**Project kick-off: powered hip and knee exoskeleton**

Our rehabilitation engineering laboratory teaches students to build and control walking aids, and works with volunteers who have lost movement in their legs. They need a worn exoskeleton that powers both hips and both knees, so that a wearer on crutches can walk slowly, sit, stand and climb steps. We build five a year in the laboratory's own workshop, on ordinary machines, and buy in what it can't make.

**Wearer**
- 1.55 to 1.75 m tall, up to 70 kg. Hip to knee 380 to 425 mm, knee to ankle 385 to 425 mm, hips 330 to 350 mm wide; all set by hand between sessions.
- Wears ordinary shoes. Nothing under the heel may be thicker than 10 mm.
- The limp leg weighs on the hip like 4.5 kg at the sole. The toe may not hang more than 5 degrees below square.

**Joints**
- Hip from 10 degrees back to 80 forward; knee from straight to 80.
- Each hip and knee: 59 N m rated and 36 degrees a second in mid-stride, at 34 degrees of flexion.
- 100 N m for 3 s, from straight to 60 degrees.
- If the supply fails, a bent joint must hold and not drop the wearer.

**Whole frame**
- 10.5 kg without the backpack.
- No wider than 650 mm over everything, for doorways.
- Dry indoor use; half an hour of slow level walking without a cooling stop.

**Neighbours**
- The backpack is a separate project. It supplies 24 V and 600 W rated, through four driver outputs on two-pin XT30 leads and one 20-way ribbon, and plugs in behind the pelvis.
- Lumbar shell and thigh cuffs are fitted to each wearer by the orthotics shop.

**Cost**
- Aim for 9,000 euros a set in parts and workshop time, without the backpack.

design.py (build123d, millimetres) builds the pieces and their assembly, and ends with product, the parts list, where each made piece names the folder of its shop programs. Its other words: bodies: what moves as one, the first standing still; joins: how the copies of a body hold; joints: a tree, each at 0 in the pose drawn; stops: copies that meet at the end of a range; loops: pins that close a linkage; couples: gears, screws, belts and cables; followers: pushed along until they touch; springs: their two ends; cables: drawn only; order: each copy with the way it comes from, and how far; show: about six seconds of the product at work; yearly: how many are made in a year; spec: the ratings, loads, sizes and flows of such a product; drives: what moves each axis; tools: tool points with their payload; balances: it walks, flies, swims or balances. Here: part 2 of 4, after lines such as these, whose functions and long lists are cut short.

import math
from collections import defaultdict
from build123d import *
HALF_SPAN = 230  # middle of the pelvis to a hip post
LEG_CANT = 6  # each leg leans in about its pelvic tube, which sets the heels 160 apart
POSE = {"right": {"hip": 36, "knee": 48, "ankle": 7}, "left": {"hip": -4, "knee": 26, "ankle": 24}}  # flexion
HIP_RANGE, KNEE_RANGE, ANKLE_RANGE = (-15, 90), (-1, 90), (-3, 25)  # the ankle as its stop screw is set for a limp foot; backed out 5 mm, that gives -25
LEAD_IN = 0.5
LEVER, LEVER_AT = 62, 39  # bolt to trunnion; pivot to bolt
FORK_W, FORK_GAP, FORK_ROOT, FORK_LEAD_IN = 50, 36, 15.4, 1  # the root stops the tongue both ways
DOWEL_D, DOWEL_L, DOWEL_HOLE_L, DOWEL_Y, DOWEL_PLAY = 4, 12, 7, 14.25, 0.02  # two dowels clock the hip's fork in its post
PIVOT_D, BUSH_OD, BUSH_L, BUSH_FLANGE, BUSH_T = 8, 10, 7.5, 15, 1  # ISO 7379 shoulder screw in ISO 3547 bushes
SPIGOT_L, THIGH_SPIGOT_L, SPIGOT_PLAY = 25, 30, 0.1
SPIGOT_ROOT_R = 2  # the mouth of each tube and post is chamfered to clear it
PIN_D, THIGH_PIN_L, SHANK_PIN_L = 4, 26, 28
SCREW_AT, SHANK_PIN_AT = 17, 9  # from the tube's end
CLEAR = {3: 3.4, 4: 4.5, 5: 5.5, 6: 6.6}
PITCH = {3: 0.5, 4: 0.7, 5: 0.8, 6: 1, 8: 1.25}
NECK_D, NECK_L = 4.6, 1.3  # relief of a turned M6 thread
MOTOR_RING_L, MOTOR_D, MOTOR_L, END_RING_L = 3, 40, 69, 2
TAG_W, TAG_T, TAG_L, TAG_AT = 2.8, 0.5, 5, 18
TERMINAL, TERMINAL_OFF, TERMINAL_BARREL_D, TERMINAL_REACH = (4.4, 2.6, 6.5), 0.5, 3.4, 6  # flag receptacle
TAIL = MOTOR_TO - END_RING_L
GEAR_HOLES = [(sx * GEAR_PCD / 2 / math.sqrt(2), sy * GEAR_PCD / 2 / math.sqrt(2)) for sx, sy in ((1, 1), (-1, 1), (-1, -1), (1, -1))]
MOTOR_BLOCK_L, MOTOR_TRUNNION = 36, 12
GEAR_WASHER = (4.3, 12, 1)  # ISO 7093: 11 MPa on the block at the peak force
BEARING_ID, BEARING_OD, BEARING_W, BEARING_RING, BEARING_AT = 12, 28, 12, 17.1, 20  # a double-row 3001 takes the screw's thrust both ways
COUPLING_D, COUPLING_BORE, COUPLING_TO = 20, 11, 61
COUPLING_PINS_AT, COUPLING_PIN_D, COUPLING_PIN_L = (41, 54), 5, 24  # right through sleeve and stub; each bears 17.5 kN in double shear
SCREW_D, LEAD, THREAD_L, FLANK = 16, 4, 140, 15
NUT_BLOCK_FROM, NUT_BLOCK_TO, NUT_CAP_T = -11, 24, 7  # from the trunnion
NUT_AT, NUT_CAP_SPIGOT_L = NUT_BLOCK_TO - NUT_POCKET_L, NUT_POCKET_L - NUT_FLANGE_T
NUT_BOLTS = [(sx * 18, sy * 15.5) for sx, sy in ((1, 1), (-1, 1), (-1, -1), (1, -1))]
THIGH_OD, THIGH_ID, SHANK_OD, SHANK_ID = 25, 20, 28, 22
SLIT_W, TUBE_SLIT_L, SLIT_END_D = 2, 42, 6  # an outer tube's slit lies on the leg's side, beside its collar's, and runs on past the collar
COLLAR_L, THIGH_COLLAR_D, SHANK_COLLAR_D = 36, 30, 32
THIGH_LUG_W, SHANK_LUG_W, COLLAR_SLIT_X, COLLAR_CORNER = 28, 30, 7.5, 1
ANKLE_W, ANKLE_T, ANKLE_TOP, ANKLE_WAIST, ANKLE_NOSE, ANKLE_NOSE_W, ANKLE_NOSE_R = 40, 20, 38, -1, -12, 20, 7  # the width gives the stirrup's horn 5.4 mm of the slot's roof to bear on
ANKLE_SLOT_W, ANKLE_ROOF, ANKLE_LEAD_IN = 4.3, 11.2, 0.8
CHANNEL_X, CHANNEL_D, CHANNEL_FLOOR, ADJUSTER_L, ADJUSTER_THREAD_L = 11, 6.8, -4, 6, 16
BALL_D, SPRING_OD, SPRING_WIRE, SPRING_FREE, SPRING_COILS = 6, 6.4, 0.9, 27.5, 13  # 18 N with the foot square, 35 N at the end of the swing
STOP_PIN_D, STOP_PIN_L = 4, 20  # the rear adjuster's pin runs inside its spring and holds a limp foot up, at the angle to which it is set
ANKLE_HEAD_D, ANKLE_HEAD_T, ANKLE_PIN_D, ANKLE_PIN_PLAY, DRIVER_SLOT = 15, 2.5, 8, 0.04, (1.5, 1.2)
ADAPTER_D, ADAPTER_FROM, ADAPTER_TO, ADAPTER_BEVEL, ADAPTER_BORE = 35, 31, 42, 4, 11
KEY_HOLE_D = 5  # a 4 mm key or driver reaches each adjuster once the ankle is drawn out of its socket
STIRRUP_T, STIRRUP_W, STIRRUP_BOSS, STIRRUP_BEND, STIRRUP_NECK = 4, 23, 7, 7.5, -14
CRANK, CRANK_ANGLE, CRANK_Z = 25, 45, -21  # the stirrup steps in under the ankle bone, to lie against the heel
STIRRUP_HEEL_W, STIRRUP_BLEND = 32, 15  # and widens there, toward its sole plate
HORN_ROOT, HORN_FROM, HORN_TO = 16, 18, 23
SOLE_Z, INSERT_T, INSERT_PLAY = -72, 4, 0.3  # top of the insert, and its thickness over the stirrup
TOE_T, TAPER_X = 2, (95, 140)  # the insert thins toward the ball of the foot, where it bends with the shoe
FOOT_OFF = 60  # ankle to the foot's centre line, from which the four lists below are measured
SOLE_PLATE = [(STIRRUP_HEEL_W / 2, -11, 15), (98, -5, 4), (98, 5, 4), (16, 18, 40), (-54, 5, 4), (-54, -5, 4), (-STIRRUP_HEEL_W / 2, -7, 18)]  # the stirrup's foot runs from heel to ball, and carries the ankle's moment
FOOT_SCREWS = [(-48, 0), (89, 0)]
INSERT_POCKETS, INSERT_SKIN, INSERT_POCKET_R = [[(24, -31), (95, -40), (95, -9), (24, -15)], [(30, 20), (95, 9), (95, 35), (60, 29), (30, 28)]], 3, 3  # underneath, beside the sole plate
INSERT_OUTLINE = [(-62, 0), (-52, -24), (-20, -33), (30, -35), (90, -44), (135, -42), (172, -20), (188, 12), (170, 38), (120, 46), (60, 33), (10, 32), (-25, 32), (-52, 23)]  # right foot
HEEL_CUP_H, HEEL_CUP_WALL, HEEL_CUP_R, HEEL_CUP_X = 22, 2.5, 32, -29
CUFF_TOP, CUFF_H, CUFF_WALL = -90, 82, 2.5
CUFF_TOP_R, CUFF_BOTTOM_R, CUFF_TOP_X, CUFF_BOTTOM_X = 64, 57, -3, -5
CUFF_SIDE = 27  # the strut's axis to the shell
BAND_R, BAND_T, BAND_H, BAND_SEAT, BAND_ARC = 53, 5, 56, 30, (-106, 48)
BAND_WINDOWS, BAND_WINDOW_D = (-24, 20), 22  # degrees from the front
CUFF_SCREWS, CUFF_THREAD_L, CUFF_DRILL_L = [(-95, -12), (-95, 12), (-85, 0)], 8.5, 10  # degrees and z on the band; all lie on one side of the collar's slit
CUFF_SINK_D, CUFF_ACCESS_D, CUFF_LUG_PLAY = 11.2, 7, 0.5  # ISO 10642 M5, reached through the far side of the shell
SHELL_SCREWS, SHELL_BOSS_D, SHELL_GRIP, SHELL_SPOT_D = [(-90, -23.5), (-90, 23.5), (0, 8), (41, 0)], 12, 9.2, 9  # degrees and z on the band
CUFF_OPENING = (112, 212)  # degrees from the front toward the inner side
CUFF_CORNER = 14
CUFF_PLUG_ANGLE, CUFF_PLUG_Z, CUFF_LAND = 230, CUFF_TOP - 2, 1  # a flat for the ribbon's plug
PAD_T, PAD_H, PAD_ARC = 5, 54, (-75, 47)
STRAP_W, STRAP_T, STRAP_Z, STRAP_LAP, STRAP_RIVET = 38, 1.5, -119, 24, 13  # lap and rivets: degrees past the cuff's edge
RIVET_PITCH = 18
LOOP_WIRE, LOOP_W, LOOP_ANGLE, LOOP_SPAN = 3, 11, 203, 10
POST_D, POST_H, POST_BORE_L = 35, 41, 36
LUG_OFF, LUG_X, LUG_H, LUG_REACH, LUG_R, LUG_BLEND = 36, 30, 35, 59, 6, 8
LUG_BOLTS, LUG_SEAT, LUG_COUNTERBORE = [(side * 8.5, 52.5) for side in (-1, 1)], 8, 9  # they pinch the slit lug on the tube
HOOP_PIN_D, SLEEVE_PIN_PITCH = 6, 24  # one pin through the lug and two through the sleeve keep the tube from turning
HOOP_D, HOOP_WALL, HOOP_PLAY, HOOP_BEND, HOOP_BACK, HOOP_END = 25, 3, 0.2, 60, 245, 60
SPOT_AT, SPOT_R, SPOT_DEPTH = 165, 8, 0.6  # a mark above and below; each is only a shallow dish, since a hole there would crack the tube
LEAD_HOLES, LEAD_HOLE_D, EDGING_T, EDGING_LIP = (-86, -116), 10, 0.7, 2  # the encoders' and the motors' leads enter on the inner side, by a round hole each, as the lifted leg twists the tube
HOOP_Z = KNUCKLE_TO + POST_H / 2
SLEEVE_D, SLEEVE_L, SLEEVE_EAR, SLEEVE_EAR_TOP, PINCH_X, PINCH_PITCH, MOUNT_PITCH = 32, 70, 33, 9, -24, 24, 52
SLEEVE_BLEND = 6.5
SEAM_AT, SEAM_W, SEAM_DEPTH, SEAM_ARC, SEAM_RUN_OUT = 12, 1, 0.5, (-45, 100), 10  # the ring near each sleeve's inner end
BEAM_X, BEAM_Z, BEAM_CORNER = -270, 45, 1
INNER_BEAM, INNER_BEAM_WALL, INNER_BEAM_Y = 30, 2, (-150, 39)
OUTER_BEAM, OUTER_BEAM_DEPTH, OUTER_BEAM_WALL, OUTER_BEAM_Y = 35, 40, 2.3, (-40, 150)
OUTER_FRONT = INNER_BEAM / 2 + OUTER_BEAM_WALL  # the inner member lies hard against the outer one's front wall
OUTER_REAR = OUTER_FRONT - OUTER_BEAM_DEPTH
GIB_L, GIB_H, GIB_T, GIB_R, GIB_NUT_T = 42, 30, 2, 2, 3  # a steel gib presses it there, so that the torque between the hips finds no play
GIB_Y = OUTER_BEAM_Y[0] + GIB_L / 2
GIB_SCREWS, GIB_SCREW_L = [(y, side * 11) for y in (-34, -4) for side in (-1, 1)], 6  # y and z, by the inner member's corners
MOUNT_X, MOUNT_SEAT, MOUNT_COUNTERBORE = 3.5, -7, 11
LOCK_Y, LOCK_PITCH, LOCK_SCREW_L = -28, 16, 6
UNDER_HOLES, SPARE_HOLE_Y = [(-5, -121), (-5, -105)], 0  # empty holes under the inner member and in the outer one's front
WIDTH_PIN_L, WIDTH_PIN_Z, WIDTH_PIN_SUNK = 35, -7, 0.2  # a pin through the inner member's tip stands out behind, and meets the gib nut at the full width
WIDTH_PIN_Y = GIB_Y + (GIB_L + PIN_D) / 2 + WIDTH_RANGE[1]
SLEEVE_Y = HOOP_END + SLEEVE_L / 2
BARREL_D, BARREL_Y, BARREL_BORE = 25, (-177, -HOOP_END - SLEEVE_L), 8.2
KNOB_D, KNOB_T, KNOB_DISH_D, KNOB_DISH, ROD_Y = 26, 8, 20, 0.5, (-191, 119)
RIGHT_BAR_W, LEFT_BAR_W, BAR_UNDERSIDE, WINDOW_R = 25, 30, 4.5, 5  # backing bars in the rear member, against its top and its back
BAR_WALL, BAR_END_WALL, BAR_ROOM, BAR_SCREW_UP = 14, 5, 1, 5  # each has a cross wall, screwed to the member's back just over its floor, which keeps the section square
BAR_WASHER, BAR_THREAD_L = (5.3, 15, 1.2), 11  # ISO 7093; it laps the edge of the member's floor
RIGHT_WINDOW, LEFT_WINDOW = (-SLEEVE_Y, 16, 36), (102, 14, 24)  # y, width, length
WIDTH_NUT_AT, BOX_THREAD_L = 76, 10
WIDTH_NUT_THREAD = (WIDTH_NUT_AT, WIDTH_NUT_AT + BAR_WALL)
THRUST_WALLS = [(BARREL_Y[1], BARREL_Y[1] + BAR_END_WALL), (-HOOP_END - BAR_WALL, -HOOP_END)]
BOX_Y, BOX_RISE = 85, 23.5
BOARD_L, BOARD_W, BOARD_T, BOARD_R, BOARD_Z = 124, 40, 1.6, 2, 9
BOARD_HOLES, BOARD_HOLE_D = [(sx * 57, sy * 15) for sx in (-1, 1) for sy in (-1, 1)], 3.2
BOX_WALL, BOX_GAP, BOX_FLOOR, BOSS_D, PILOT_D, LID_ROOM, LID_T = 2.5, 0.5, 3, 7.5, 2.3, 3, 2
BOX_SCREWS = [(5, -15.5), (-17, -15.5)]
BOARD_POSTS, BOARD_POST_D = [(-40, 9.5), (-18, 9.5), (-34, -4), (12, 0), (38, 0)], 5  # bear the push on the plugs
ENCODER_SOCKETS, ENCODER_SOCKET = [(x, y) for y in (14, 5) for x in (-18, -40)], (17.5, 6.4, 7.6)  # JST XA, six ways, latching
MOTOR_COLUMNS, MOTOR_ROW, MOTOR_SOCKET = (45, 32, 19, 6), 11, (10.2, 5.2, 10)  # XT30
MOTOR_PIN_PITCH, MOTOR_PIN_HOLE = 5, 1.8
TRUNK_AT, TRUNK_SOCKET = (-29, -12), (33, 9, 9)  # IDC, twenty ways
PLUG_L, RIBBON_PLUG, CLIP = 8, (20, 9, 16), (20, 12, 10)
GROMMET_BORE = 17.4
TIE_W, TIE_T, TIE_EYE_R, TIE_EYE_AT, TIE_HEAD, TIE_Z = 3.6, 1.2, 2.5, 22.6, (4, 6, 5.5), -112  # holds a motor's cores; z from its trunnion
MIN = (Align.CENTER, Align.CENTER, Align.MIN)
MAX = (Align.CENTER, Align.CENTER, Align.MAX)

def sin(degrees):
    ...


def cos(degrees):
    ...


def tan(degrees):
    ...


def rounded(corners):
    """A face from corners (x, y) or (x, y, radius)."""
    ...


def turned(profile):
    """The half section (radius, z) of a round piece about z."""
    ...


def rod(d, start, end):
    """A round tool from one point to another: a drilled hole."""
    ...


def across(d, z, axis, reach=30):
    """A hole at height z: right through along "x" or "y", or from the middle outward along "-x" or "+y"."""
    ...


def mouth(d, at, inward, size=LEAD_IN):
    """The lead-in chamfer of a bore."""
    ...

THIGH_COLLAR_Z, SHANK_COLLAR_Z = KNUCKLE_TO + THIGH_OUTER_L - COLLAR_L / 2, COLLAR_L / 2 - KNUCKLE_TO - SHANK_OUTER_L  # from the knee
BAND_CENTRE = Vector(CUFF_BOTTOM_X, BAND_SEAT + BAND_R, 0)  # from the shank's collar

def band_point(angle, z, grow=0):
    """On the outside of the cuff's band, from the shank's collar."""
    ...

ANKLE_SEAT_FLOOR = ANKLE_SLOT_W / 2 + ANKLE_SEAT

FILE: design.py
def make_ankle_adapter():
    r, s, end, c = ADAPTER_D / 2, (SHANK_ID - SPIGOT_PLAY) / 2, ADAPTER_TO + SPIGOT_L, 2 * LEAD_IN
    with BuildPart() as adapter:
        revolve(turned([(CLEAR[6] / 2, ADAPTER_FROM), (r - ADAPTER_BEVEL, ADAPTER_FROM), (r, ADAPTER_FROM + ADAPTER_BEVEL), (r, ADAPTER_TO - c), (r - c, ADAPTER_TO), (s, ADAPTER_TO, SPIGOT_ROOT_R), (s, end - c), (s - c, end),
                        (ADAPTER_BORE / 2, end), (ADAPTER_BORE / 2, ADAPTER_TO), (CLEAR[6] / 2, ADAPTER_TO)]), Axis.Z)
        with Locations((0, 0, ANKLE_TOP)):
            Box(2 * ADAPTER_D, ANKLE_T + SPIGOT_PLAY, ADAPTER_D, align=MAX, mode=Mode.SUBTRACT)
        add([rod(KEY_HOLE_D, (x, 0, ANKLE_TOP), (x, 0, end)) for x in (-CHANNEL_X, CHANNEL_X)], mode=Mode.SUBTRACT)
        add(across(5, ADAPTER_TO + SCREW_AT, "x"), mode=Mode.SUBTRACT)
    return adapter.part


ANKLE_PIN_L = ANKLE_T / 2 - ANKLE_HEAD_T + ANKLE_SEAT_FLOOR
ANKLE_THREAD_L = ANKLE_T / 2 - ANKLE_SEAT_FLOOR


def make_ankle_screw():
    """The head bears on z = 0."""
    head, pin, neck, end = ANKLE_HEAD_D / 2, (ANKLE_PIN_D - ANKLE_PIN_PLAY) / 2, NECK_D / 2, -ANKLE_PIN_L - ANKLE_THREAD_L
    with BuildPart() as screw:
        revolve(turned([(0, ANKLE_HEAD_T), (head - LEAD_IN, ANKLE_HEAD_T), (head, ANKLE_HEAD_T - LEAD_IN), (head, 0), (pin, 0), (pin, LEAD_IN - ANKLE_PIN_L), (pin - LEAD_IN, -ANKLE_PIN_L), (neck, -ANKLE_PIN_L),
                        (neck, -ANKLE_PIN_L - NECK_L), (3, -ANKLE_PIN_L - NECK_L), (3, end + LEAD_IN), (3 - LEAD_IN, end), (0, end)]), Axis.Z)
        with Locations((0, 0, ANKLE_HEAD_T)):
            Box(2 * ANKLE_HEAD_D, *DRIVER_SLOT, align=MAX, mode=Mode.SUBTRACT)
    return screw.part


def make_stop_screw():
    """The rear adjuster, M8, with its top at z = 0."""
    pin, end, c = STOP_PIN_D / 2, -ADJUSTER_L - STOP_PIN_L, LEAD_IN
    with BuildPart() as screw:
        revolve(turned([(0, 0), (4 - c, 0), (4, -c), (4, c - ADJUSTER_L), (4 - c, -ADJUSTER_L), (pin, -ADJUSTER_L), (pin, end + c), (pin - c, end), (0, end)]), Axis.Z)
        Box(ANKLE_W, *DRIVER_SLOT, align=MAX, mode=Mode.SUBTRACT)
    return screw.part


CHANNELS = {"rear": -CHANNEL_X, "front": CHANNEL_X}


def ball_height(x, flexion):
    return (BALL_D / 2 + x * sin(flexion)) / cos(flexion)


SPRING_SEAT = math.sqrt((BALL_D / 2) ** 2 - (SPRING_OD / 2 - SPRING_WIRE) ** 2)  # over the ball's centre
ADJUSTER_TIP = ball_height(CHANNELS["rear"], ANKLE_RANGE[0]) + BALL_D / 2 + STOP_PIN_L


def spring_length(side, end):
    return ADJUSTER_TIP - SPRING_SEAT - ball_height(CHANNELS[end], POSE[side]["ankle"])


def make_ankle_spring(side, end):
    with BuildPart() as spring:
        Cylinder(SPRING_OD / 2, spring_length(side, end), align=MIN)
        Hole(SPRING_OD / 2 - SPRING_WIRE)
    return spring.part


STIRRUP_TOP = SOLE_Z - INSERT_T  # upper face of the stirrup's foot
SOLE_BOTTOM, STIRRUP_R = STIRRUP_TOP - STIRRUP_T, STIRRUP_BEND + STIRRUP_T / 2
SOLE = Rot(-LEG_CANT, 0, 0)  # from the right stirrup's head: the first bend takes out the leg's cant, so that the sole is level
STIRRUP_BENDS = (CRANK_ANGLE - LEG_CANT, -CRANK_ANGLE, 90)
CRANK_FROM = (-CRANK_Z * sin(LEG_CANT), CRANK_Z * cos(LEG_CANT))
STIRRUP_CORNERS = [CRANK_FROM, (CRANK, CRANK_FROM[1] - (CRANK - CRANK_FROM[0]) / tan(CRANK_ANGLE)), (CRANK, STIRRUP_TOP - STIRRUP_T / 2)]  # of the strip's middle, in the sole's y and z
STIRRUP_BEND_Z, STIRRUP_BEND_Y = CRANK_Z + STIRRUP_R * tan(STIRRUP_BENDS[0] / 2), CRANK + STIRRUP_R  # where the first bend starts and the last ends
FLANK_TOP, FLANK_BOTTOM = STIRRUP_CORNERS[1][1] - STIRRUP_R * tan(CRANK_ANGLE / 2), STIRRUP_CORNERS[2][1] + STIRRUP_R  # the straight between the last two bends


def stirrup_head():
    """In x and z, down to the first bend. The lands carry the balls; the front horn meets the slot's roof at the end of the swing."""
    horn = [(x, (ANKLE_ROOF - x * sin(ANKLE_RANGE[1])) / cos(ANKLE_RANGE[1])) for x in (HORN_FROM, HORN_TO)]
    side = [(HORN_ROOT, 0), *horn, (STIRRUP_W / 2, STIRRUP_NECK, 10), (STIRRUP_W / 2, STIRRUP_BEND_Z)]
    with BuildSketch() as head:
        add(rounded(side + [(-c[0], *c[1:]) for c in reversed(side)]))
        Circle(STIRRUP_BOSS)
    return head.sketch


def stirrup_strip(top, bottom):
    """In x and the sole's z; it widens between the last two bends."""
    side = [(STIRRUP_W / 2, top), (STIRRUP_W / 2, FLANK_TOP - STIRRUP_T, STIRRUP_BLEND), (STIRRUP_HEEL_W / 2, FLANK_BOTTOM + STIRRUP_T, STIRRUP_BLEND), (STIRRUP_HEEL_W / 2, bottom)]
    return rounded(side + [(-c[0], *c[1:]) for c in reversed(side)])


def stirrup_foot():
    """In the sole's x and y, from the last bend inward."""
    return rounded([(-STIRRUP_HEEL_W / 2, STIRRUP_BEND_Y), (STIRRUP_HEEL_W / 2, STIRRUP_BEND_Y), *[(x, FOOT_OFF + y, r) for x, y, r in SOLE_PLATE]])


def stirrup(inward):
    """The pivot lies along y."""
    start = STIRRUP_BEND_Z + 0.3
    with BuildPart() as piece:
        with BuildLine():
            corners = [(SOLE * Pos(0, y, z)).position for y, z in (*STIRRUP_CORNERS, (STIRRUP_BEND_Y + 1, STIRRUP_CORNERS[-1][1]))]
            FilletPolyline((0, 0, start), *corners, radius=STIRRUP_R)
        with BuildSketch(Plane.XY.offset(start)):
            Rectangle(STIRRUP_HEEL_W, STIRRUP_T)
        sweep()
        extrude(SOLE * (Plane.XZ * stirrup_strip(0, 2 * SOLE_BOTTOM)), FOOT_OFF, both=True, mode=Mode.INTERSECT)
        extrude(Plane.XZ * stirrup_head(), STIRRUP_T / 2, both=True)
        extrude(SOLE * Pos(0, 0, STIRRUP_TOP) * stirrup_foot(), -STIRRUP_T)
        add(across(ANKLE_PIN_D, 0, "y"), mode=Mode.SUBTRACT)
        add([SOLE * rod(4, (x, FOOT_OFF + y, SOLE_Z), (x, FOOT_OFF + y, SOLE_BOTTOM - 1)) for x, y in FOOT_SCREWS], mode=Mode.SUBTRACT)
        if inward < 0:
            mirror(about=Plane.XZ, mode=Mode.REPLACE)
    return piece.part


def make_right_stirrup():
    return stirrup(1)


def make_left_stirrup():
    return stirrup(-1)


def shoe_insert(inward):
    # Lies flat inside the shoe, with the stirrup's sole plate let into its underside
    toe, tip = SOLE_BOTTOM + TOE_T, 2 * TAPER_X[1]
    with BuildPart() as insert:
        with BuildSketch(Plane.XY.offset(SOLE_Z)):
            with BuildLine():
                Spline(*[(x, FOOT_OFF + y) for x, y in INSERT_OUTLINE], periodic=True)
            make_face()
            with Locations((HEEL_CUP_X, FOOT_OFF)):
                Circle(HEEL_CUP_R + HEEL_CUP_WALL)
            Rectangle(STIRRUP_HEEL_W + 2 * INSERT_PLAY, 2 * STIRRUP_BEND_Y, mode=Mode.SUBTRACT)
        extrude(amount=SOLE_BOTTOM - SOLE_Z)
        extrude(Plane.XZ * rounded([(TAPER_X[0], SOLE_Z), (TAPER_X[1], toe, 200), (tip, toe), (tip, SOLE_Z)]), 3 * FOOT_OFF, both=True, mode=Mode.SUBTRACT)
        with BuildSketch(Plane.XY.offset(STIRRUP_TOP)):
            add(stirrup_foot())
            offset(amount=INSERT_PLAY, kind=Kind.INTERSECTION)
        extrude(amount=-STIRRUP_T, mode=Mode.SUBTRACT)
        with BuildSketch(Plane.XY.offset(SOLE_Z - INSERT_SKIN)):
            add([rounded([(x, FOOT_OFF + y, INSERT_POCKET_R) for x, y in pocket]) for pocket in INSERT_POCKETS])
        extrude(amount=SOLE_BOTTOM - SOLE_Z, mode=Mode.SUBTRACT)
        with BuildPart() as cup:
            with Locations((HEEL_CUP_X, FOOT_OFF, SOLE_Z)):
                Cylinder(HEEL_CUP_R + HEEL_CUP_WALL, HEEL_CUP_H, align=MIN)
                Hole(HEEL_CUP_R)
            back = HEEL_CUP_X - 2 * HEEL_CUP_R
            extrude(Plane.XZ * rounded([(back, SOLE_Z), (HEEL_CUP_X + 6, SOLE_Z), (HEEL_CUP_X - 14, SOLE_Z + HEEL_CUP_H - 1, 20), (back, SOLE_Z + HEEL_CUP_H - 1)]), 3 * FOOT_OFF, both=True, mode=Mode.INTERSECT)
        with Locations(*[(x, FOOT_OFF + y, SOLE_Z) for x, y in FOOT_SCREWS]):
            CounterSinkHole(CLEAR[4] / 2, 4.48, counter_sink_angle=90)  # ISO 10642 M4
        if inward < 0:
            mirror(about=Plane.XZ, mode=Mode.REPLACE)
    return insert.part


def make_right_shoe_insert():
    return shoe_insert(1)


def make_left_shoe_insert():
    return shoe_insert(-1)


# ======== Calf cuffs ========
RIVET_GRIP = CUFF_WALL + STRAP_T + 0.1

def cuff_ring(z, grow=0):
    """Centre and radius of the right cuff's outside at height z."""
    share = (CUFF_TOP - z) / CUFF_H
    radius = CUFF_TOP_R + share * (CUFF_BOTTOM_R - CUFF_TOP_R)
    return Vector(CUFF_TOP_X + share * (CUFF_BOTTOM_X - CUFF_TOP_X), CUFF_SIDE + radius, z), radius + grow


def cuff_point(angle, z, grow=0):
    centre, radius = cuff_ring(z, grow)
    return centre + Vector(cos(angle), sin(angle), 0) * radius


def cuff_normal(angle):
    return Vector(-sin(angle), cos(angle), 0).cross(cuff_point(angle, CUFF_TOP) - cuff_point(angle, CUFF_TOP - CUFF_H)).normalized()


def cuff_sections(start, end, top, bottom, inside, outside):
    """Of a layer that follows the cuff between two angles."""
    sections = []
    for z in (bottom, top):
        arcs = [[cuff_point(angle, z, grow) for angle in (start, (start + end) / 2, end)] for grow in (inside, outside)]
        sections.append(Face(Wire([Edge.make_three_point_arc(*arcs[0]), Edge.make_line(arcs[0][2], arcs[1][2]), Edge.make_three_point_arc(*reversed(arcs[1])), Edge.make_line(arcs[1][0], arcs[0][0])])))
    return sections


STRAP_RIVETS = [(angle, STRAP_Z + side * RIVET_PITCH / 2) for angle in (CUFF_OPENING[0] - STRAP_RIVET, CUFF_OPENING[1] + STRAP_RIVET) for side in (-1, 1)]


def rivet_holes():
    return [rod(4.2, cuff_point(a, z) - cuff_normal(a) * 8, cuff_point(a, z) + cuff_normal(a) * 8) for a, z in STRAP_RIVETS]


SHELL_HOLES = sorted({(angle, side * z) for angle, z in SHELL_SCREWS for side in (-1, 1)})  # the band is turned over for the left leg


def make_cuff_band():
    """In the shank collar's place."""
    # The shin pushes on it beside the strut, and so twists the collar against its key
    axis = Axis(BAND_CENTRE, (0, 0, 1))
    with BuildPart() as band:
        section = Pos(BAND_CENTRE) * turned([(BAND_R - BAND_T, -BAND_H / 2), (BAND_R, -BAND_H / 2), (BAND_R, BAND_H / 2), (BAND_R - BAND_T, BAND_H / 2)])
        revolve(section.rotate(axis, BAND_ARC[0]), axis, BAND_ARC[1] - BAND_ARC[0])
        for d, places in ((4, SHELL_HOLES), (BAND_WINDOW_D, [(angle, 0) for angle in BAND_WINDOWS])):
            add([rod(d, band_point(angle, z, -2 * BAND_T), band_point(angle, z, BAND_T)) for angle, z in places], mode=Mode.SUBTRACT)
        with Locations(*[Plane(band_point(angle, z, -BAND_T - LEAD_IN), z_dir=(-cos(angle), -sin(angle), 0)) for angle, z in CUFF_SCREWS]):
            CounterSinkHole(CLEAR[5] / 2, CUFF_SINK_D / 2 + LEAD_IN, 2 * BAND_T, 90)
    return band.part


def calf_cuff(inward):
    at_collar = Pos(0, 0, SHANK_COLLAR_Z)
    radial = lambda d, places, start, end: [at_collar * rod(d, band_point(angle, z, start), band_point(angle, z, end)) for angle, z in places]
    with BuildPart() as cuff:
        loft(cuff_sections(CUFF_OPENING[1] - 360, CUFF_OPENING[0], CUFF_TOP, CUFF_TOP - CUFF_H, -CUFF_WALL, 0), ruled=True)
        for angle, turn in zip(CUFF_OPENING, (-1, 1)):
            for z, up in ((CUFF_TOP, -1), (CUFF_TOP - CUFF_H, 1)):
                along, rise = Vector(-sin(angle), cos(angle), 0) * turn, (cuff_point(angle, z + up) - cuff_point(angle, z)).normalized()
                with BuildSketch(Plane(cuff_point(angle, z), x_dir=along, z_dir=along.cross(rise))):
                    Rectangle(2 * CUFF_CORNER, 2 * CUFF_CORNER)
                    with Locations((CUFF_CORNER, CUFF_CORNER)):
                        Circle(CUFF_CORNER + 1, mode=Mode.SUBTRACT)
                extrude(amount=CUFF_CORNER, both=True, mode=Mode.SUBTRACT)
        add(radial(SHELL_BOSS_D, SHELL_SCREWS, -LEAD_IN, SHELL_GRIP))
        with Locations(at_collar * Pos(BAND_CENTRE)):
            Cylinder(BAND_R, CUFF_H, mode=Mode.SUBTRACT)
        with Locations(at_collar * Pos(0, CUFF_SIDE, 0)):  # the collar's lug passes through to the band
            Box(SHANK_LUG_W + 2 * CUFF_LUG_PLAY, CUFF_SIDE, COLLAR_L + 2 * CUFF_LUG_PLAY, mode=Mode.SUBTRACT)
        add(radial(CLEAR[4], SHELL_SCREWS, -BAND_T, SHELL_GRIP), mode=Mode.SUBTRACT)
        add(radial(SHELL_SPOT_D, SHELL_SCREWS, SHELL_GRIP, 2 * SHELL_GRIP), mode=Mode.SUBTRACT)
        add(radial(CUFF_ACCESS_D, CUFF_SCREWS, -BAND_R, -3 * BAND_R), mode=Mode.SUBTRACT)
        with BuildSketch(Plane(cuff_point(CUFF_PLUG_ANGLE, CUFF_PLUG_Z - 4, CUFF_LAND), x_dir=(0, 0, 1), z_dir=(cos(CUFF_PLUG_ANGLE), sin(CUFF_PLUG_ANGLE), 0))):
            Rectangle(RIBBON_PLUG[2] / 2, RIBBON_PLUG[0])
        extrude(amount=-CUFF_WALL)
        add(rivet_holes(), mode=Mode.SUBTRACT)
        if inward < 0:
            mirror(about=Plane.XZ, mode=Mode.REPLACE)
    return cuff.part


def make_right_calf_cuff():
    return calf_cuff(1)


def make_left_calf_cuff():
    return calf_cuff(-1)


LOOP_SEAT = Plane(cuff_point(LOOP_ANGLE, STRAP_Z, STRAP_T + LOOP_WIRE / 2 + 0.2), x_dir=(-sin(LOOP_ANGLE), cos(LOOP_ANGLE), 0), z_dir=cuff_normal(LOOP_ANGLE))


def webbing(inward, end, layers):
    """Layers of strap that meet in an eye round one of the loop's bars."""
    with BuildPart() as strap:
        for n, angle in enumerate(layers):
            half = STRAP_W / 2 - n / 2
            loft(cuff_sections(*sorted((angle, LOOP_ANGLE + end * LOOP_SPAN / 2)), STRAP_Z + half, STRAP_Z - half, n * STRAP_T / 2, (n + 1) * STRAP_T), ruled=True)
        with Locations(LOOP_SEAT), Locations((end * LOOP_W / 2, 0)):
            Cylinder(LOOP_WIRE / 2 + STRAP_T, STRAP_W - 2, rotation=(90, 0, 0))
            Cylinder(LOOP_WIRE / 2, 2 * STRAP_W, rotation=(90, 0, 0), mode=Mode.SUBTRACT)
        add(rivet_holes(), mode=Mode.SUBTRACT)
        if inward < 0:
            mirror(about=Plane.XZ, mode=Mode.REPLACE)
    return strap.part


def make_cuff_strap(inward):
    # Goes through the loop and back on itself; its hook-and-loop lap peels open by hand, but is drawn shut
    return webbing(inward, -1, (CUFF_OPENING[0] - STRAP_LAP, CUFF_OPENING[0] + STRAP_LAP))


def make_strap_tab(inward):
    """Keeps the loop on the cuff's other edge."""
    return webbing(inward, 1, (CUFF_OPENING[1] + STRAP_LAP,))


def make_strap_loop():
    """Its two bars lie along y."""
    half, end = LOOP_W / 2, STRAP_W / 2 + LOOP_WIRE + 1
    with BuildPart() as loop:
        with BuildLine():
            FilletPolyline((-half, -end), (half, -end), (half, end), (-half, end), radius=LOOP_WIRE, close=True)
        with BuildSketch(Plane.XZ):
            with Locations((-half, 0)):
                Circle(LOOP_WIRE / 2)
        sweep()
    return loop.part


PAD_R, PAD_ANGLE = BAND_R - BAND_T, PAD_ARC[1] - PAD_ARC[0]


def make_shin_pad():
    # The middle of its back lies on the origin and faces -z
    with BuildPart() as pad:
        section = Plane.YZ * rounded([(-PAD_H / 2, 0), (PAD_H / 2, 0), (PAD_H / 2, PAD_T), (-PAD_H / 2, PAD_T)])
        axis = Axis((0, 0, PAD_R), (0, 1, 0))
        revolve(section.rotate(axis, -PAD_ANGLE / 2), axis, PAD_ANGLE)
    return pad.part


# ======== Pelvic hoop ========
def post_outline():
    half = LUG_X / 2
    with BuildSketch() as outline:
        add(rounded([(-half, 0), (half, 0), (half, LUG_REACH), (-half, LUG_REACH)]))
        with Locations(Rot(0, 0, 90)):
            Circle(POST_D / 2)
        fillet([v for v in outline.vertices() if 0 < v.Y < POST_D / 2 and abs(abs(v.X) - half) < 0.01], LUG_BLEND)
    return outline.sketch


def lug_outline():
    """In y and z, about the tube's height."""
    return rounded([(-POST_D, -LUG_H / 2), (LUG_REACH, -LUG_H / 2, LUG_R), (LUG_REACH, LUG_H / 2, LUG_R), (-POST_D, LUG_H / 2)])


POST_PIN_WAY = Vector(0, sin(LEG_CANT), cos(LEG_CANT))  # upright in the pelvic tube, so that its slant in the post sets the leg's cant


def make_hip_post():
    """Centred on the origin; the lug for the pelvic tube points to +y."""
    bottom = -POST_H / 2
    with BuildPart() as post:
        extrude(post_outline(), LUG_H / 2, both=True)
        extrude(Plane.YZ * lug_outline(), POST_D, both=True, mode=Mode.INTERSECT)
        Cylinder(POST_D / 2, POST_H, rotation=(0, 0, 90))
        chamfer(post.edges().group_by(Axis.Z)[-1], LEAD_IN)
        add([rod(SHANK_ID, (0, 0, bottom), (0, 0, bottom + POST_BORE_L)), mouth(SHANK_ID, (0, 0, bottom), (0, 0, 1), SPIGOT_ROOT_R), across(CLEAR[6], bottom + SCREW_AT, "x")], mode=Mode.SUBTRACT)
        with Locations(*[(0, side * DOWEL_Y, bottom) for side in (-1, 1)]):
            Cylinder((DOWEL_D + DOWEL_PLAY) / 2, DOWEL_HOLE_L, align=MIN, mode=Mode.SUBTRACT)
        add([rod(HOOP_D + HOOP_PLAY, (-LUG_X, LUG_OFF, 0), (LUG_X, LUG_OFF, 0)), Pos(0, LUG_OFF, 0) * rod(HOOP_PIN_D, POST_PIN_WAY * -LUG_H, POST_PIN_WAY * LUG_H)], mode=Mode.SUBTRACT)
        with Locations((0, LUG_REACH, 0)):
            Box(2 * LUG_X, 2 * (LUG_REACH - LUG_OFF), SLIT_W, mode=Mode.SUBTRACT)
        for x, y in LUG_BOLTS:
            add([rod(d, (x, y, LUG_H), (x, y, floor)) for d, floor in ((LUG_COUNTERBORE, LUG_SEAT), (CLEAR[5], 0), (5, -LUG_H))], mode=Mode.SUBTRACT)
        add([mouth(HOOP_D + HOOP_PLAY, (side * LUG_X / 2, LUG_OFF, 0), (-side, 0, 0)) for side in (-1, 1)], mode=Mode.SUBTRACT)
    return post.part


HOOP_REACH = HALF_SPAN - LUG_OFF - HOOP_END
HOOP_PINS = [(0, 0), *[(-HOOP_BACK, HOOP_REACH - SLEEVE_L / 2 + side * SLEEVE_PIN_PITCH / 2) for side in (-1, 1)]]


def make_pelvic_tube():
    """The post's pin is at the origin; the rear end points to +y."""
    with BuildPart() as hoop:
        with BuildLine():
            FilletPolyline((LUG_X / 2, 0), (-HOOP_BACK, 0), (-HOOP_BACK, HOOP_REACH), radius=HOOP_BEND)
        with BuildSketch(Plane.YZ.offset(LUG_X / 2)):
            Circle(HOOP_D / 2)
            Circle(HOOP_D / 2 - HOOP_WALL, mode=Mode.SUBTRACT)
        sweep()
        add([rod(HOOP_PIN_D, (x, y, -HOOP_D), (x, y, HOOP_D)) for x, y in HOOP_PINS], mode=Mode.SUBTRACT)
        with Locations(*[(-SPOT_AT, 0, side * (HOOP_D / 2 + SPOT_R - SPOT_DEPTH)) for side in (-1, 1)]):
            Sphere(SPOT_R, rotation=(90, 0, 0), mode=Mode.SUBTRACT)
        add([rod(LEAD_HOLE_D, (x, 0, 0), (x, HOOP_D, 0)) for x in LEAD_HOLES], mode=Mode.SUBTRACT)
    return hoop.part


def make_slot_edging():
    # Rubber strip round the edge of a hole for the leads; the tube's axis lies along x
    with BuildPart() as strip:
        for grow, inside, outside in ((0.02, HOOP_D - 2 * HOOP_WALL, HOOP_D), (2 * EDGING_LIP, HOOP_D, HOOP_D + 2 * EDGING_T)):
            with BuildPart():
                with BuildSketch(Plane.XZ):
                    Circle((LEAD_HOLE_D + grow) / 2)
                    Circle(LEAD_HOLE_D / 2 - EDGING_T, mode=Mode.SUBTRACT)
                extrude(amount=-HOOP_D)
                Cylinder(outside / 2, 2 * LEAD_HOLE_D, rotation=(0, 90, 0), mode=Mode.INTERSECT)
                Cylinder(inside / 2, 2 * LEAD_HOLE_D, rotation=(0, 90, 0), mode=Mode.SUBTRACT)
    return strip.part


SLEEVE_MOUNT_X = BEAM_X + MOUNT_X + HOOP_BACK


def sleeve_foot(beam):
    return HOOP_Z - BEAM_Z - beam / 2


def sleeve_outline(beam):
    foot, r = -sleeve_foot(beam), SLEEVE_D / 2
    heel = [(-r / 2, foot), (0, -r)] if foot < -r else [(0, foot)]
    with BuildSketch() as outline:
        Circle(r)
        add(rounded([(0, 0), (0, SLEEVE_EAR_TOP), (-SLEEVE_EAR, SLEEVE_EAR_TOP, 2), (-SLEEVE_EAR, foot, 2), *heel]))
        for y in (y for y in (SLEEVE_EAR_TOP, foot) if abs(y) < r):
            fillet(outline.vertices().sort_by_distance((-math.sqrt(r * r - y * y), y, 0))[0], SLEEVE_BLEND)
    return outline.sketch


SEAM_PATH_R = SLEEVE_D / 2 - SEAM_DEPTH + SEAM_RUN_OUT


def rear_sleeve(beam, inner_end):
    """Bore along z, centred on the origin; y is up, and the ear points to the rear."""
    with BuildPart() as sleeve:
        extrude(sleeve_outline(beam), SLEEVE_L / 2, both=True)
        Hole((HOOP_D + HOOP_PLAY) / 2)
        add([mouth(HOOP_D + HOOP_PLAY, (0, 0, side * SLEEVE_L / 2), (0, 0, -side)) for side in (-1, 1)], mode=Mode.SUBTRACT)
        with Locations((-SLEEVE_EAR, 0, 0)):
            Box(2 * SLEEVE_EAR, SLIT_W, SLEEVE_L, mode=Mode.SUBTRACT)
        with BuildSketch(Plane.XY.offset(inner_end * (SLEEVE_L / 2 - SEAM_AT))):
            SlotArc(Edge.make_circle(SEAM_PATH_R, Plane.XY, *SEAM_ARC), 2 * SEAM_RUN_OUT)
        extrude(amount=SEAM_W / 2, both=True, mode=Mode.SUBTRACT)
        for side in (-1, 1):
            pinch, mount = side * PINCH_PITCH / 2, side * MOUNT_PITCH / 2
            add(across(HOOP_PIN_D, side * SLEEVE_PIN_PITCH / 2, "y"), mode=Mode.SUBTRACT)
            add([rod(6, (PINCH_X, 0, pinch), (PINCH_X, -SLEEVE_D, pinch)), rod(CLEAR[6], (PINCH_X, 0, pinch), (PINCH_X, SLEEVE_D, pinch))], mode=Mode.SUBTRACT)
            add([rod(d, (SLEEVE_MOUNT_X, SLEEVE_D, mount), (SLEEVE_MOUNT_X, floor, mount)) for d, floor in ((CLEAR[6], -SLEEVE_D), (MOUNT_COUNTERBORE, MOUNT_SEAT))], mode=Mode.SUBTRACT)
    return sleeve.part


def make_right_rear_sleeve():
    return rear_sleeve(INNER_BEAM, -1)


def make_left_rear_sleeve():
    return rear_sleeve(OUTER_BEAM, 1)


# The rear member's pieces lie along y, about its centre line.
RIGHT_MOUNTS, LEFT_MOUNTS = [[way * SLEEVE_Y + side * MOUNT_PITCH / 2 for side in (-1, 1)] for way in (-1, 1)]
BOX_HOLES = [(BOX_Y - x, BOX_RISE + y) for x, y in BOX_SCREWS]
GIB_NUT_HOLES = [*GIB_SCREWS, (GIB_Y, 0)]
RIGHT_BAR_SCREW = (-HOOP_END - (BAR_WASHER[1] + BAR_ROOM) / 2, INNER_BEAM_WALL + BAR_ROOM + BAR_SCREW_UP - INNER_BEAM / 2)  # y and z; clear of the outer member at the least width
LEFT_BAR_SCREW = (sum(WIDTH_NUT_THREAD) / 2, OUTER_BEAM_WALL + BAR_ROOM + BAR_SCREW_UP - OUTER_BEAM / 2)


def mount_holes(places, d=CLEAR[6], floor=0):
    return [rod(d, (MOUNT_X, y, floor), (MOUNT_X, y, OUTER_BEAM)) for y in places]


def box_section(front, depth, height, wall, span):
    with BuildSketch(Plane.XZ.offset(-span[1])) as section:
        with Locations((front - depth / 2, 0)):
            RectangleRounded(depth, height, BEAM_CORNER)
            Rectangle(depth - 2 * wall, height - 2 * wall, mode=Mode.SUBTRACT)
    return section.sketch


def make_inner_member():
    with BuildPart() as beam:
        extrude(box_section(INNER_BEAM / 2, INNER_BEAM, INNER_BEAM, INNER_BEAM_WALL, INNER_BEAM_Y), INNER_BEAM_Y[1] - INNER_BEAM_Y[0])
        add(mount_holes(RIGHT_MOUNTS), mode=Mode.SUBTRACT)
        add(rod(CLEAR[5], (0, *RIGHT_BAR_SCREW), (-INNER_BEAM, *RIGHT_BAR_SCREW)), mode=Mode.SUBTRACT)
        add([rod(CLEAR[6], (x, y, 0), (x, y, -INNER_BEAM)) for x, y in UNDER_HOLES], mode=Mode.SUBTRACT)
        add(Pos(0, WIDTH_PIN_Y, 0) * across(PIN_D, WIDTH_PIN_Z, "x"), mode=Mode.SUBTRACT)
    return beam.part


def make_outer_member():
    with BuildPart() as beam:
        extrude(box_section(OUTER_FRONT, OUTER_BEAM_DEPTH, OUTER_BEAM, OUTER_BEAM_WALL, OUTER_BEAM_Y), OUTER_BEAM_Y[1] - OUTER_BEAM_Y[0])
        add(mount_holes(LEFT_MOUNTS), mode=Mode.SUBTRACT)
        add([rod(5, (0, LOCK_Y, side * LOCK_PITCH / 2), (OUTER_BEAM, LOCK_Y, side * LOCK_PITCH / 2)) for side in (-1, 1)], mode=Mode.SUBTRACT)
        add(rod(CLEAR[4], (0, SPARE_HOLE_Y, -LOCK_PITCH / 2), (OUTER_BEAM, SPARE_HOLE_Y, -LOCK_PITCH / 2)), mode=Mode.SUBTRACT)
        add([rod(CLEAR[4], (0, y, z), (-OUTER_BEAM, y, z)) for y, z in BOX_HOLES], mode=Mode.SUBTRACT)
        add([rod(CLEAR[5], (0, y, z), (-OUTER_BEAM, y, z)) for y, z in (*GIB_NUT_HOLES, LEFT_BAR_SCREW)], mode=Mode.SUBTRACT)
    return beam.part


def gib_outline():
    """In the rear member's y and z; it ends flush with the outer member's mouth."""
    with BuildSketch() as outline:
        with Locations((GIB_Y, 0)):
            RectangleRounded(GIB_L, GIB_H, GIB_R)
    return outline.sketch


def make_width_gib():
    # The stop screw passes through it and keeps it in
    with BuildPart() as gib:
        extrude(gib_outline(), GIB_T)
        with Locations((GIB_Y, 0)):
            Hole(CLEAR[5] / 2)
    return gib.part


def make_gib_nut():
    # Lies against the outer member's rear wall, and gives the gib's screws steel threads
    with BuildPart() as plate:
        extrude(gib_outline(), GIB_NUT_T)
        with Locations(*GIB_NUT_HOLES):
            Hole(5 / 2)
    return plate.part


def make_width_barrel():
    """Stands the knob off from the backing bar, clear of the inner member's end."""
    with BuildPart() as barrel:
        add(rod(BARREL_D, (0, BARREL_Y[0], 0), (0, BARREL_Y[1], 0)))
        chamfer(barrel.edges().filter_by(GeomType.CIRCLE), LEAD_IN)
        add(rod(BARREL_BORE, (0, BARREL_Y[0], 0), (0, BARREL_Y[1], 0)), mode=Mode.SUBTRACT)
    return barrel.part


def make_width_knob():
    with BuildPart() as knob:
        Cylinder(KNOB_D / 2, KNOB_T, align=MIN)
        chamfer(knob.edges().filter_by(GeomType.CIRCLE), 2 * LEAD_IN)
        with Locations((0, 0, KNOB_T)):
            CounterBoreHole(4, KNOB_DISH_D / 2, KNOB_DISH)
    return knob.part


RIGHT_BAR = (INNER_BEAM_WALL + (RIGHT_BAR_W - INNER_BEAM) / 2, -SLEEVE_Y, INNER_BEAM / 2 - INNER_BEAM_WALL)  # the middle of its top face
LEFT_BAR = (OUTER_REAR + OUTER_BEAM_WALL + LEFT_BAR_W / 2, SLEEVE_Y, OUTER_BEAM / 2 - OUTER_BEAM_WALL)


def bar_window(y, width, length):
    with BuildSketch() as window:
        with Locations((0, y)):
            RectangleRounded(width, length, WINDOW_R)
    return window.sketch


def backing_bar(top, width, window, walls, mounts, screw):
    # Lies under the rear member's top wall, so that the sleeve's screws clamp through solid metal; its cross wall takes the hip's torque into the whole section
    rear = top[0] - width / 2
    with BuildPart() as bar:
        with Locations(top):
            Box(width, SLEEVE_L, top[2] - BAR_UNDERSIDE, align=MAX)
        for start, end in walls:
            with Locations((top[0], (start + end) / 2, top[2])):
                Box(width, end - start, 2 * top[2] - BAR_ROOM, align=MAX)
        extrude(window, OUTER_BEAM, both=True, mode=Mode.SUBTRACT)
        add(mount_holes(mounts, 6, -top[2]), mode=Mode.SUBTRACT)
        add([rod(d, (rear, *screw), (rear + depth, *screw)) for d, depth in ((5, BAR_THREAD_L), (5 - PITCH[5], width))], mode=Mode.SUBTRACT)
    return bar.part


def make_thrust_bar():
    """Holds the width screw endwise, between barrel and lock nut."""
    with BuildPart() as bar:
        add(backing_bar(RIGHT_BAR, RIGHT_BAR_W, bar_window(*RIGHT_WINDOW), THRUST_WALLS, RIGHT_MOUNTS, RIGHT_BAR_SCREW))
        add(rod(BARREL_BORE, (0, BARREL_Y[1], 0), (0, -HOOP_END, 0)), mode=Mode.SUBTRACT)
    return bar.part


def make_width_nut():
    rear = LEFT_BAR[0] - LEFT_BAR_W / 2
    with BuildPart() as bar:
        add(backing_bar(LEFT_BAR, LEFT_BAR_W, bar_window(*LEFT_WINDOW), [WIDTH_NUT_THREAD], LEFT_MOUNTS, LEFT_BAR_SCREW))
        add(rod(8, *[(0, y, 0) for y in WIDTH_NUT_THREAD]), mode=Mode.SUBTRACT)
        add([rod(d, (rear, y, z), (rear + depth, y, z)) for y, z in BOX_HOLES for d, depth in ((4, BOX_THREAD_L), (4 - PITCH[4], LEFT_BAR_W))], mode=Mode.SUBTRACT)
    return bar.part


# ======== Junction box and plugs ========
BOX_L, BOX_W = (size + 2 * (BOX_GAP + BOX_WALL) for size in (BOARD_L, BOARD_W))
BOARD_TOP = BOARD_Z + BOARD_T
MOTOR_SOCKETS = [(x, side * MOTOR_ROW) for side in (1, -1) for x in MOTOR_COLUMNS]  # the four leads, then the four ways to the backpack


def make_junction_board():
    with BuildPart() as board:
        with BuildSketch():
            RectangleRounded(BOARD_L, BOARD_W, BOARD_R)
            with Locations(*BOARD_HOLES):
                Circle(BOARD_HOLE_D / 2, mode=Mode.SUBTRACT)
            with Locations(*MOTOR_SOCKETS), GridLocations(MOTOR_PIN_PITCH, 0, 2, 1):
                Circle(MOTOR_PIN_HOLE / 2, mode=Mode.SUBTRACT)
        extrude(amount=BOARD_T)
    return board.part


def make_junction_tray():
    with BuildPart() as tray:
        with BuildSketch():
            RectangleRounded(BOX_L, BOX_W, BOARD_R + BOX_GAP + BOX_WALL)
        extrude(amount=BOARD_TOP)
        with BuildSketch(Plane.XY.offset(BOX_FLOOR)):
            RectangleRounded(BOX_L - 2 * BOX_WALL, BOX_W - 2 * BOX_WALL, BOARD_R + BOX_GAP)
        extrude(amount=BOARD_TOP, mode=Mode.SUBTRACT)
        with Locations(*BOARD_HOLES):
            Cylinder(BOSS_D / 2, BOARD_Z, align=MIN)
            Hole(PILOT_D / 2)
        with Locations(*BOARD_POSTS):
            Cylinder(BOARD_POST_D / 2, BOARD_Z, align=MIN)
        with Locations(*BOX_SCREWS):
            Hole(CLEAR[4] / 2)
    return tray.part


def make_junction_lid():
    with BuildPart() as lid:
        with BuildSketch():
            RectangleRounded(BOX_L, BOX_W, BOARD_R + BOX_GAP + BOX_WALL)
        extrude(amount=LID_ROOM + LID_T)
        chamfer(lid.edges().group_by(Axis.Z)[-1], 1)
        with BuildSketch():
            RectangleRounded(BOX_L - 2 * BOX_WALL, BOX_W - 2 * BOX_WALL, BOARD_R + BOX_GAP)
            with Locations(*BOARD_HOLES):
                Circle(BOSS_D / 2, mode=Mode.SUBTRACT)
        extrude(amount=LID_ROOM, mode=Mode.SUBTRACT)
        with BuildSketch():
            with Locations(*BOARD_HOLES):
                Circle(CLEAR[3] / 2)
            for places, (length, width, _) in ((ENCODER_SOCKETS, ENCODER_SOCKET), (MOTOR_SOCKETS, MOTOR_SOCKET), ([TRUNK_AT], TRUNK_SOCKET)):
                with Locations(*places):
                    Rectangle(length + 2 * BOX_GAP, width + 2 * BOX_GAP)
        extrude(amount=LID_ROOM + LID_T, mode=Mode.SUBTRACT)
    return lid.part


def keyed(length, width, inset):
    """A connector's section, with one corner cut for its key."""
    x, y = length / 2 - inset, width / 2 - inset
    return rounded([(-x, -y), (x, -y), (x, y - 1), (x - 1, y), (-x, y)])


def socket(length, width, height):
    with BuildPart() as shroud:
        Box(length, width, height, align=MIN)
        extrude(Pos(0, 0, 2) * keyed(length, width, 0.7), height, mode=Mode.SUBTRACT)
    return shroud.part


def plug(length, width, height):
    """In its socket's place."""
    with BuildPart() as housing:
        extrude(Pos(0, 0, 2) * keyed(length, width, 0.69), height - 2)
        with Locations((0, 0, height)):
            Box(length, width, PLUG_L, align=MIN)
    return housing.part


def make_ribbon_plug():
    with BuildPart() as pair:
        Box(RIBBON_PLUG[0], RIBBON_PLUG[2], RIBBON_PLUG[1], align=MIN)
        with Locations((0, 0, RIBBON_PLUG[1])):
            Box(RIBBON_PLUG[0], 0.6, 1, mode=Mode.SUBTRACT)
    return pair.part


def make_grommet(blind=False):
    """Lines or shuts a pelvic tube's mouth; the flange seats on z = 0."""
    r, bore = HOOP_D / 2 - HOOP_WALL + 0.2, GROMMET_BORE / 2
    middle = [(bore, 0), (0, 0), (0, 1.5)] if blind else [(bore, 1.5, 1)]
    with BuildPart() as bush:
        revolve(turned([*middle, (HOOP_D / 2, 1.5, 0.5), (HOOP_D / 2, 0), (r, 0), (r, -5), (r - 0.4, -6), (bore, -6)]), Axis.Z)
    return bush.part


def make_cable_clip():
    # The leads pass along y; the clip opens to take them, but is drawn as a shut ring
    length, width, height = CLIP
    with BuildPart() as clip:
        with BuildSketch(Plane.XZ):
            with Locations((0, height / 2)):
                RectangleRounded(length, height, 1)
                RectangleRounded(length - 3, height - 2.4, 2, mode=Mode.SUBTRACT)
        extrude(amount=width / 2, both=True)
    return clip.part


def tie_outline(grow):
    """Round the motor, and round its two cores on +x."""
    r, turn = MOTOR_D / 2 + grow, math.degrees(math.acos((MOTOR_D / 2 - TIE_EYE_R) / TIE_EYE_AT))
    with BuildSketch() as outline:
        with BuildLine():
            ends = [(r * cos(turn), side * r * sin(turn)) for side in (-1, 1)]
            FilletPolyline(ends[0], (r / cos(turn), 0), ends[1], radius=TIE_EYE_R + grow)
            ThreePointArc(ends[1], (-r, 0), ends[0])
        make_face()
    return outline.sketch


def make_cable_tie():
    with BuildPart() as tie:
        extrude(tie_outline(TIE_T), TIE_W / 2, both=True)
        with Locations(Rot(0, 0, -45) * Pos(MOTOR_D / 2 + TIE_HEAD[0] / 2, 0, 0)):
            Box(*TIE_HEAD)
        extrude(tie_outline(0), TIE_W, both=True, mode=Mode.SUBTRACT)
    return tie.part


# ======== Standard parts ========
CAP_HEAD = {4: (7, 3), 5: (8.5, 4), 6: (10, 5), 8: (13, 6)}  # ISO 4762: head, key
LOCK_NUT = {5: (8, 4.7, 6.2), 6: (10, 5.2, 7), 8: (13, 6.8, 9.2)}  # ISO 7040: flats, hexagon, height
NUT_WASHER = (5.3, 10, 1)  # ISO 7089


def shank(d, length, top=0):
    return [(d / 2, top), (d / 2, LEAD_IN - length), (d / 2 - LEAD_IN, -length), (0, -length)]


def keyed_screw(profile, key, depth):
    with BuildPart() as screw:
        revolve(turned(profile), Axis.Z)
        with BuildSketch(Plane.XY.offset(profile[0][1])):
            RegularPolygon(key / 2, 6, major_radius=False)
        extrude(amount=-depth, mode=Mode.SUBTRACT)
    return screw.part


def cap_screw(d, length):
    head, key = CAP_HEAD[d]
    return keyed_screw([(0, d), (0.45 * head, d), (head / 2, 0.9 * d), (head / 2, 0), *shank(d, length)], key, 0.55 * d)


def button_screw(d, length):
    return keyed_screw([(0, 0.55 * d), (0.38 * d, 0.55 * d), (0.86 * d, 0.22 * d), (0.95 * d, 0.08 * d), (0.95 * d, 0), *shank(d, length)], d - 2, 0.35 * d)

def countersunk_screw(d, length):
    return keyed_screw([(0, 0), (1.12 * d, 0), *shank(d, length, -0.62 * d)], 0.6 * d, 0.44 * d)


def set_screw(d, length):
    return keyed_screw([(0, 0), *shank(d, length)], d / 2, 0.39 * length)


def make_pivot_screw():
    """ISO 7379; the head bears on z = 0."""
    r, end = PIVOT_D / 2 - 0.01, -FORK_W
    return keyed_screw([(0, 5.5), (6, 5.5), (6.5, 5), (6.5, 0), (r, 0), (r, end + 0.25), (r - 0.25, end), (2.29, end), (2.29, end - 2.6), *shank(6, FORK_W + 11, end - 2.6)], 4, 3.3)


def make_lid_screw():
    with BuildPart() as screw:
        revolve(turned([(0, 2.4), (1.8, 2.4), (2.75, 1.4), (2.75, 0), (1.45, 0), (1.45, -10.7), (0.3, -13), (0, -13)]), Axis.Z)
        with Locations((0, 0, 2.4)):
            for turn in (0, 90):
                Box(2.8, 0.7, 2.4, rotation=(0, 0, turn), mode=Mode.SUBTRACT)
    return screw.part


def hex_nut(d, flats, hexagon, height):
    with BuildPart() as nut:
        with BuildSketch():
            RegularPolygon(flats / 2, 6, major_radius=False)
        extrude(amount=hexagon)
        corner, edge = flats / 2 / cos(30) + 0.01, d / 10
        revolve(turned([(0, 0), (flats / 2 - 0.01, 0), (corner, edge), (corner, hexagon - edge), (flats / 2 - 0.01, hexagon), (0, hexagon)]), Axis.Z, mode=Mode.INTERSECT)
        if height > hexagon:
            with Locations((0, 0, hexagon)):
                Cone(0.47 * flats, 0.4 * flats, height - hexagon, align=MIN)
        Hole(d / 2)
    return nut.part


def lock_nut(d):
    return hex_nut(d, *LOCK_NUT[d])


def ring(bore, od, height):
    with BuildPart() as piece:
        Cylinder(od / 2, height, align=MIN)
        Hole(bore / 2)
    return piece.part


def make_pivot_bush():
    # The flange seats on z = 0; the bush is sold oversize, and drawn as pressed in
    bore, r, end = PIVOT_D / 2 + 0.02, BUSH_OD / 2, BUSH_T - BUSH_L
    with BuildPart() as bush:
        revolve(turned([(bore, BUSH_T), (BUSH_FLANGE / 2, BUSH_T), (BUSH_FLANGE / 2, 0), (r, 0), (r, end + 0.8), (r - 0.45, end), (bore, end)]), Axis.Z)
    return bush.part


def spring_pin(d, length):
    """ISO 8752, from z = 0 down."""
    wall, lead = 0.2 * d, {4: 0.75, 5: 1, 6: 1.3}[d]
    with BuildPart() as pin:
        Cylinder(d / 2, length, align=MAX)
        chamfer(pin.edges().filter_by(GeomType.CIRCLE), lead, wall / 2)
        Hole(d / 2 - wall)
        with Locations((0, -d / 2, 0)):
            Box(0.12 * d, d, length, align=MAX, mode=Mode.SUBTRACT)
    return pin.part


def dowel(d, length):
    """ISO 2338, from z = 0 up."""
    with BuildPart() as pin:
        Cylinder(d / 2, length, align=MIN)
        chamfer(pin.edges().filter_by(GeomType.CIRCLE), d / 10)
    return pin.part


def make_strap_rivet():
    """Flat-headed tubular rivet, as set."""
    with BuildPart() as rivet:
        revolve(turned([(1.4, 0.8), (4, 0.8), (4.5, 0), (2, 0), (2, -RIVET_GRIP), (3.2, -RIVET_GRIP), (3, -RIVET_GRIP - 0.7), (1.4, -RIVET_GRIP - 0.7)]), Axis.Z)
    return rivet.part


def make_ball():
    with BuildPart() as ball:
        Sphere(BALL_D / 2)
    return ball.part


def make_width_screw():
    with BuildPart() as bar:
        Cylinder(4, ROD_Y[1] - ROD_Y[0], align=MAX)
        chamfer(bar.edges().filter_by(GeomType.CIRCLE), 0.6)
    return bar.part


# ======== Where every copy stands, what moves with what, and the order of assembly ========
PLACES, BODIES = defaultdict(list), defaultdict(list, {"pelvis": []})
JOINS, JOINTS, STOPS, LOOPS, COUPLES, FOLLOWERS, SPRINGS, DRIVES, TOOLS, ORDER, CABLES = ([] for _ in range(11))
X, Y, Z = Vector(1, 0, 0), Vector(0, 1, 0), Vector(0, 0, 1)

# The arm shrinks as the joint bends, so each driver's limit rises with the angle; it is set by the friction measured before each session and after greasing.
# Only if that friction falls during a session can a joint give more than its peak, up to 127 N m.
# The drives are listed at mid-stride, 34 degrees; steps, rising from a seat with crutches and a leg lifted past 56 degrees take the peak current
# Duty: the bronze nut sheds its heat through the bare screw, and the controller keeps that to 10 W over a minute. That allows level walking without a rest,
# or 14 s a minute of travel at the rated torque and full speed. Holding makes no heat.
RATED_TORQUE, PEAK_TORQUE, JOINT_SPEED = 59, 118, 36
LEG_IN_SWING = 4.5  # kg at the sole with the moment of a 70 kg wearer's whole leg


def point(frame, at=(0, 0, 0)):
    return [round(v, 3) for v in (frame * Pos(at)).position]


def way(frame, direction):
    return [round(v, 5) for v in ((frame * Pos(direction)).position - frame.position).normalized()]


def facing(frame, at, z_dir, x_dir=None):
    return frame * Location(Plane(at, x_dir=x_dir, z_dir=z_dir))


def copy(piece, body, place):
    PLACES[piece].append(place)
    BODIES[body].append(f"{piece}-{len(PLACES[piece])}")
    return BODIES[body][-1]


def step(names, frame=None, direction=Z, travel=80, **more):
    return {"put": names if isinstance(names, list) else [names], **({"from": way(frame, direction), "travel": travel} if frame else {}), **more}


def path(frame, *moves):
    return [[round(v * far, 3) for v in way(frame, direction)] for direction, far in moves]


def fit(steps, piece, body, *places, travel=80):
    """Copies that go in along their own -z."""
    names = [copy(piece, body, place) for place in places]
    steps.append(step(names, places[0], Z, travel))
    return names if len(names) > 1 else names[0]


def group(name, steps):
    ORDER.append({"group": name, "steps": steps})
    return "@" + name


def joint(name, kind, on, moves, frame, axis, at=(0, 0, 0), **more):
    JOINTS.append({"name": name, "type": kind, "on": on, "moves": moves, "at": point(frame, at), "axis": way(frame, axis), **more})


def spacing(flexion):
    """From the motor's trunnion to the nut's."""
    return 2 * (LEVER_AT * cos(flexion / 2) + LEVER * sin(flexion / 2))


def pinned(steps, piece, body, places, *others):
    """Spring pins, each driven through all the others."""
    for place in places:
        pin = fit(steps, piece, body, place, travel=45)
        JOINS.extend([pin, other, "press"] for other in others)


def drive(name, swivel, flexion, encoder_turn, tie_turn):
    """Gearmotor, thrust bearing, screw and nut; `swivel` is the motor's trunnion, with z along the screw."""
    motor, screw, rotor, nut = (f"{name} {body}" for body in ("motor", "screw", "rotor", "nut"))
    face, carriage = swivel * Pos(0, 0, -MOTOR_TRUNNION), swivel * Pos(0, 0, spacing(flexion))
    mesh = 360 * (COUPLING_TO - MOTOR_TRUNNION + LEAD / 2 - spacing(flexion) - NUT_AT) / LEAD
    case, shaft = face * Rot(0, 0, encoder_turn), face * Rot(0, 0, mesh)

    spindle = copy("Thrust spindle", screw, shaft)
    rings = [copy("Bearing inner ring", screw, shaft * Pos(0, 0, BEARING_AT)), copy("Bearing outer ring", motor, face * Pos(0, 0, BEARING_AT))]
    thrust = group(f"{name} thrust bearing", [step(spindle), step(rings, face, Z, 30)])

    nut_block, lead_nut = copy("Nut block", nut, carriage), copy("Lead nut", nut, carriage * Pos(0, 0, NUT_AT))
    steps = [step(nut_block), step(lead_nut, face, Z, 40)]
    fit(steps, "Nut cap", nut, carriage * Pos(0, 0, NUT_BLOCK_TO), travel=25)
    ends = [(NUT_BLOCK_FROM, -Z), (NUT_BLOCK_TO + NUT_CAP_T, Z)]
    (head, head_way), (tail, tail_way) = ends if "hip" in name else ends[::-1]
    if "hip" in name:
        fit(steps, "Nut washer", nut, *[facing(carriage, (x, y, head), head_way) for x, y in NUT_BOLTS], travel=20)
        head += head_way.Z
    fit(steps, "Hip nut bolt" if "hip" in name else "Nut bolt", nut, *[facing(carriage, (x, y, head), head_way) for x, y in NUT_BOLTS])
    fit(steps, "Nut washer", nut, *[facing(carriage, (x, y, tail), tail_way) for x, y in NUT_BOLTS], travel=20)
    fit(steps, "Lock nut M5", nut, *[facing(carriage, (x, y, tail + tail_way.Z), tail_way) for x, y in NUT_BOLTS], travel=20)
    trunnion_nut = group(f"{name} trunnion nut", steps)

    fixed = [copy(piece, motor, case) for piece in ("Gearhead", "Motor ring", "Motor housing", "Motor end ring", "Encoder")]
    output, armature = copy("Gearhead shaft", screw, shaft), copy("Motor rotor", rotor, case)
    steps = [step([*fixed, output, armature])]
    fit(steps, "Bearing spacer", motor, shaft, travel=30)
    steps.append(step(thrust, face, Z, 30))
    fit(steps, "Motor block", motor, face, travel=50)
    fit(steps, "Gearhead washer", motor, *[face * Pos(x, y, MOTOR_BLOCK_L) for x, y in GEAR_HOLES], travel=20)
    coupling = fit(steps, "Coupling", screw, shaft, travel=25)
    lead_screw = fit(steps, "Lead screw", screw, shaft * Pos(0, 0, COUPLING_TO), travel=20)
    for z, stub in zip(COUPLING_PINS_AT, (spindle, lead_screw)):
        pinned(steps, "Coupling pin", screw, [facing(shaft, (COUPLING_PIN_L / 2, 0, z), X, Y)], coupling, stub)
    fit(steps, "Gearhead screw", motor, *[face * Pos(x, y, MOTOR_BLOCK_L + GEAR_WASHER[2]) for x, y in GEAR_HOLES], travel=50)  # 1 N m, with thread locker
    steps.append(step(trunnion_nut, face, Z, round(COUPLING_TO - MOTOR_TRUNNION + THREAD_L - spacing(flexion) - NUT_BLOCK_FROM + 20), lead=LEAD, at=point(face)))
    terminals = fit(steps, "Motor terminal", motor, *[facing(case, (0, side * TAG_AT, TAIL - TERMINAL_OFF), -Z, X if encoder_turn else -X) for side in (-1, 1)], travel=10)
    tie = copy("Cable tie", motor, swivel * Pos(0, 0, TIE_Z) * Rot(0, 0, tie_turn))
    steps.append(step(tie, in_place="tied"))

    JOINS.extend([[rings[0], spindle, "press"], [tie, fixed[2], "tie"], *[[terminal, fixed[3], "solder"] for terminal in terminals]])
    return group(f"{name} drive", steps), carriage, dict(case=fixed[0], stator=fixed[2], output=output, rotor=armature, screw=lead_screw, nut=lead_nut)
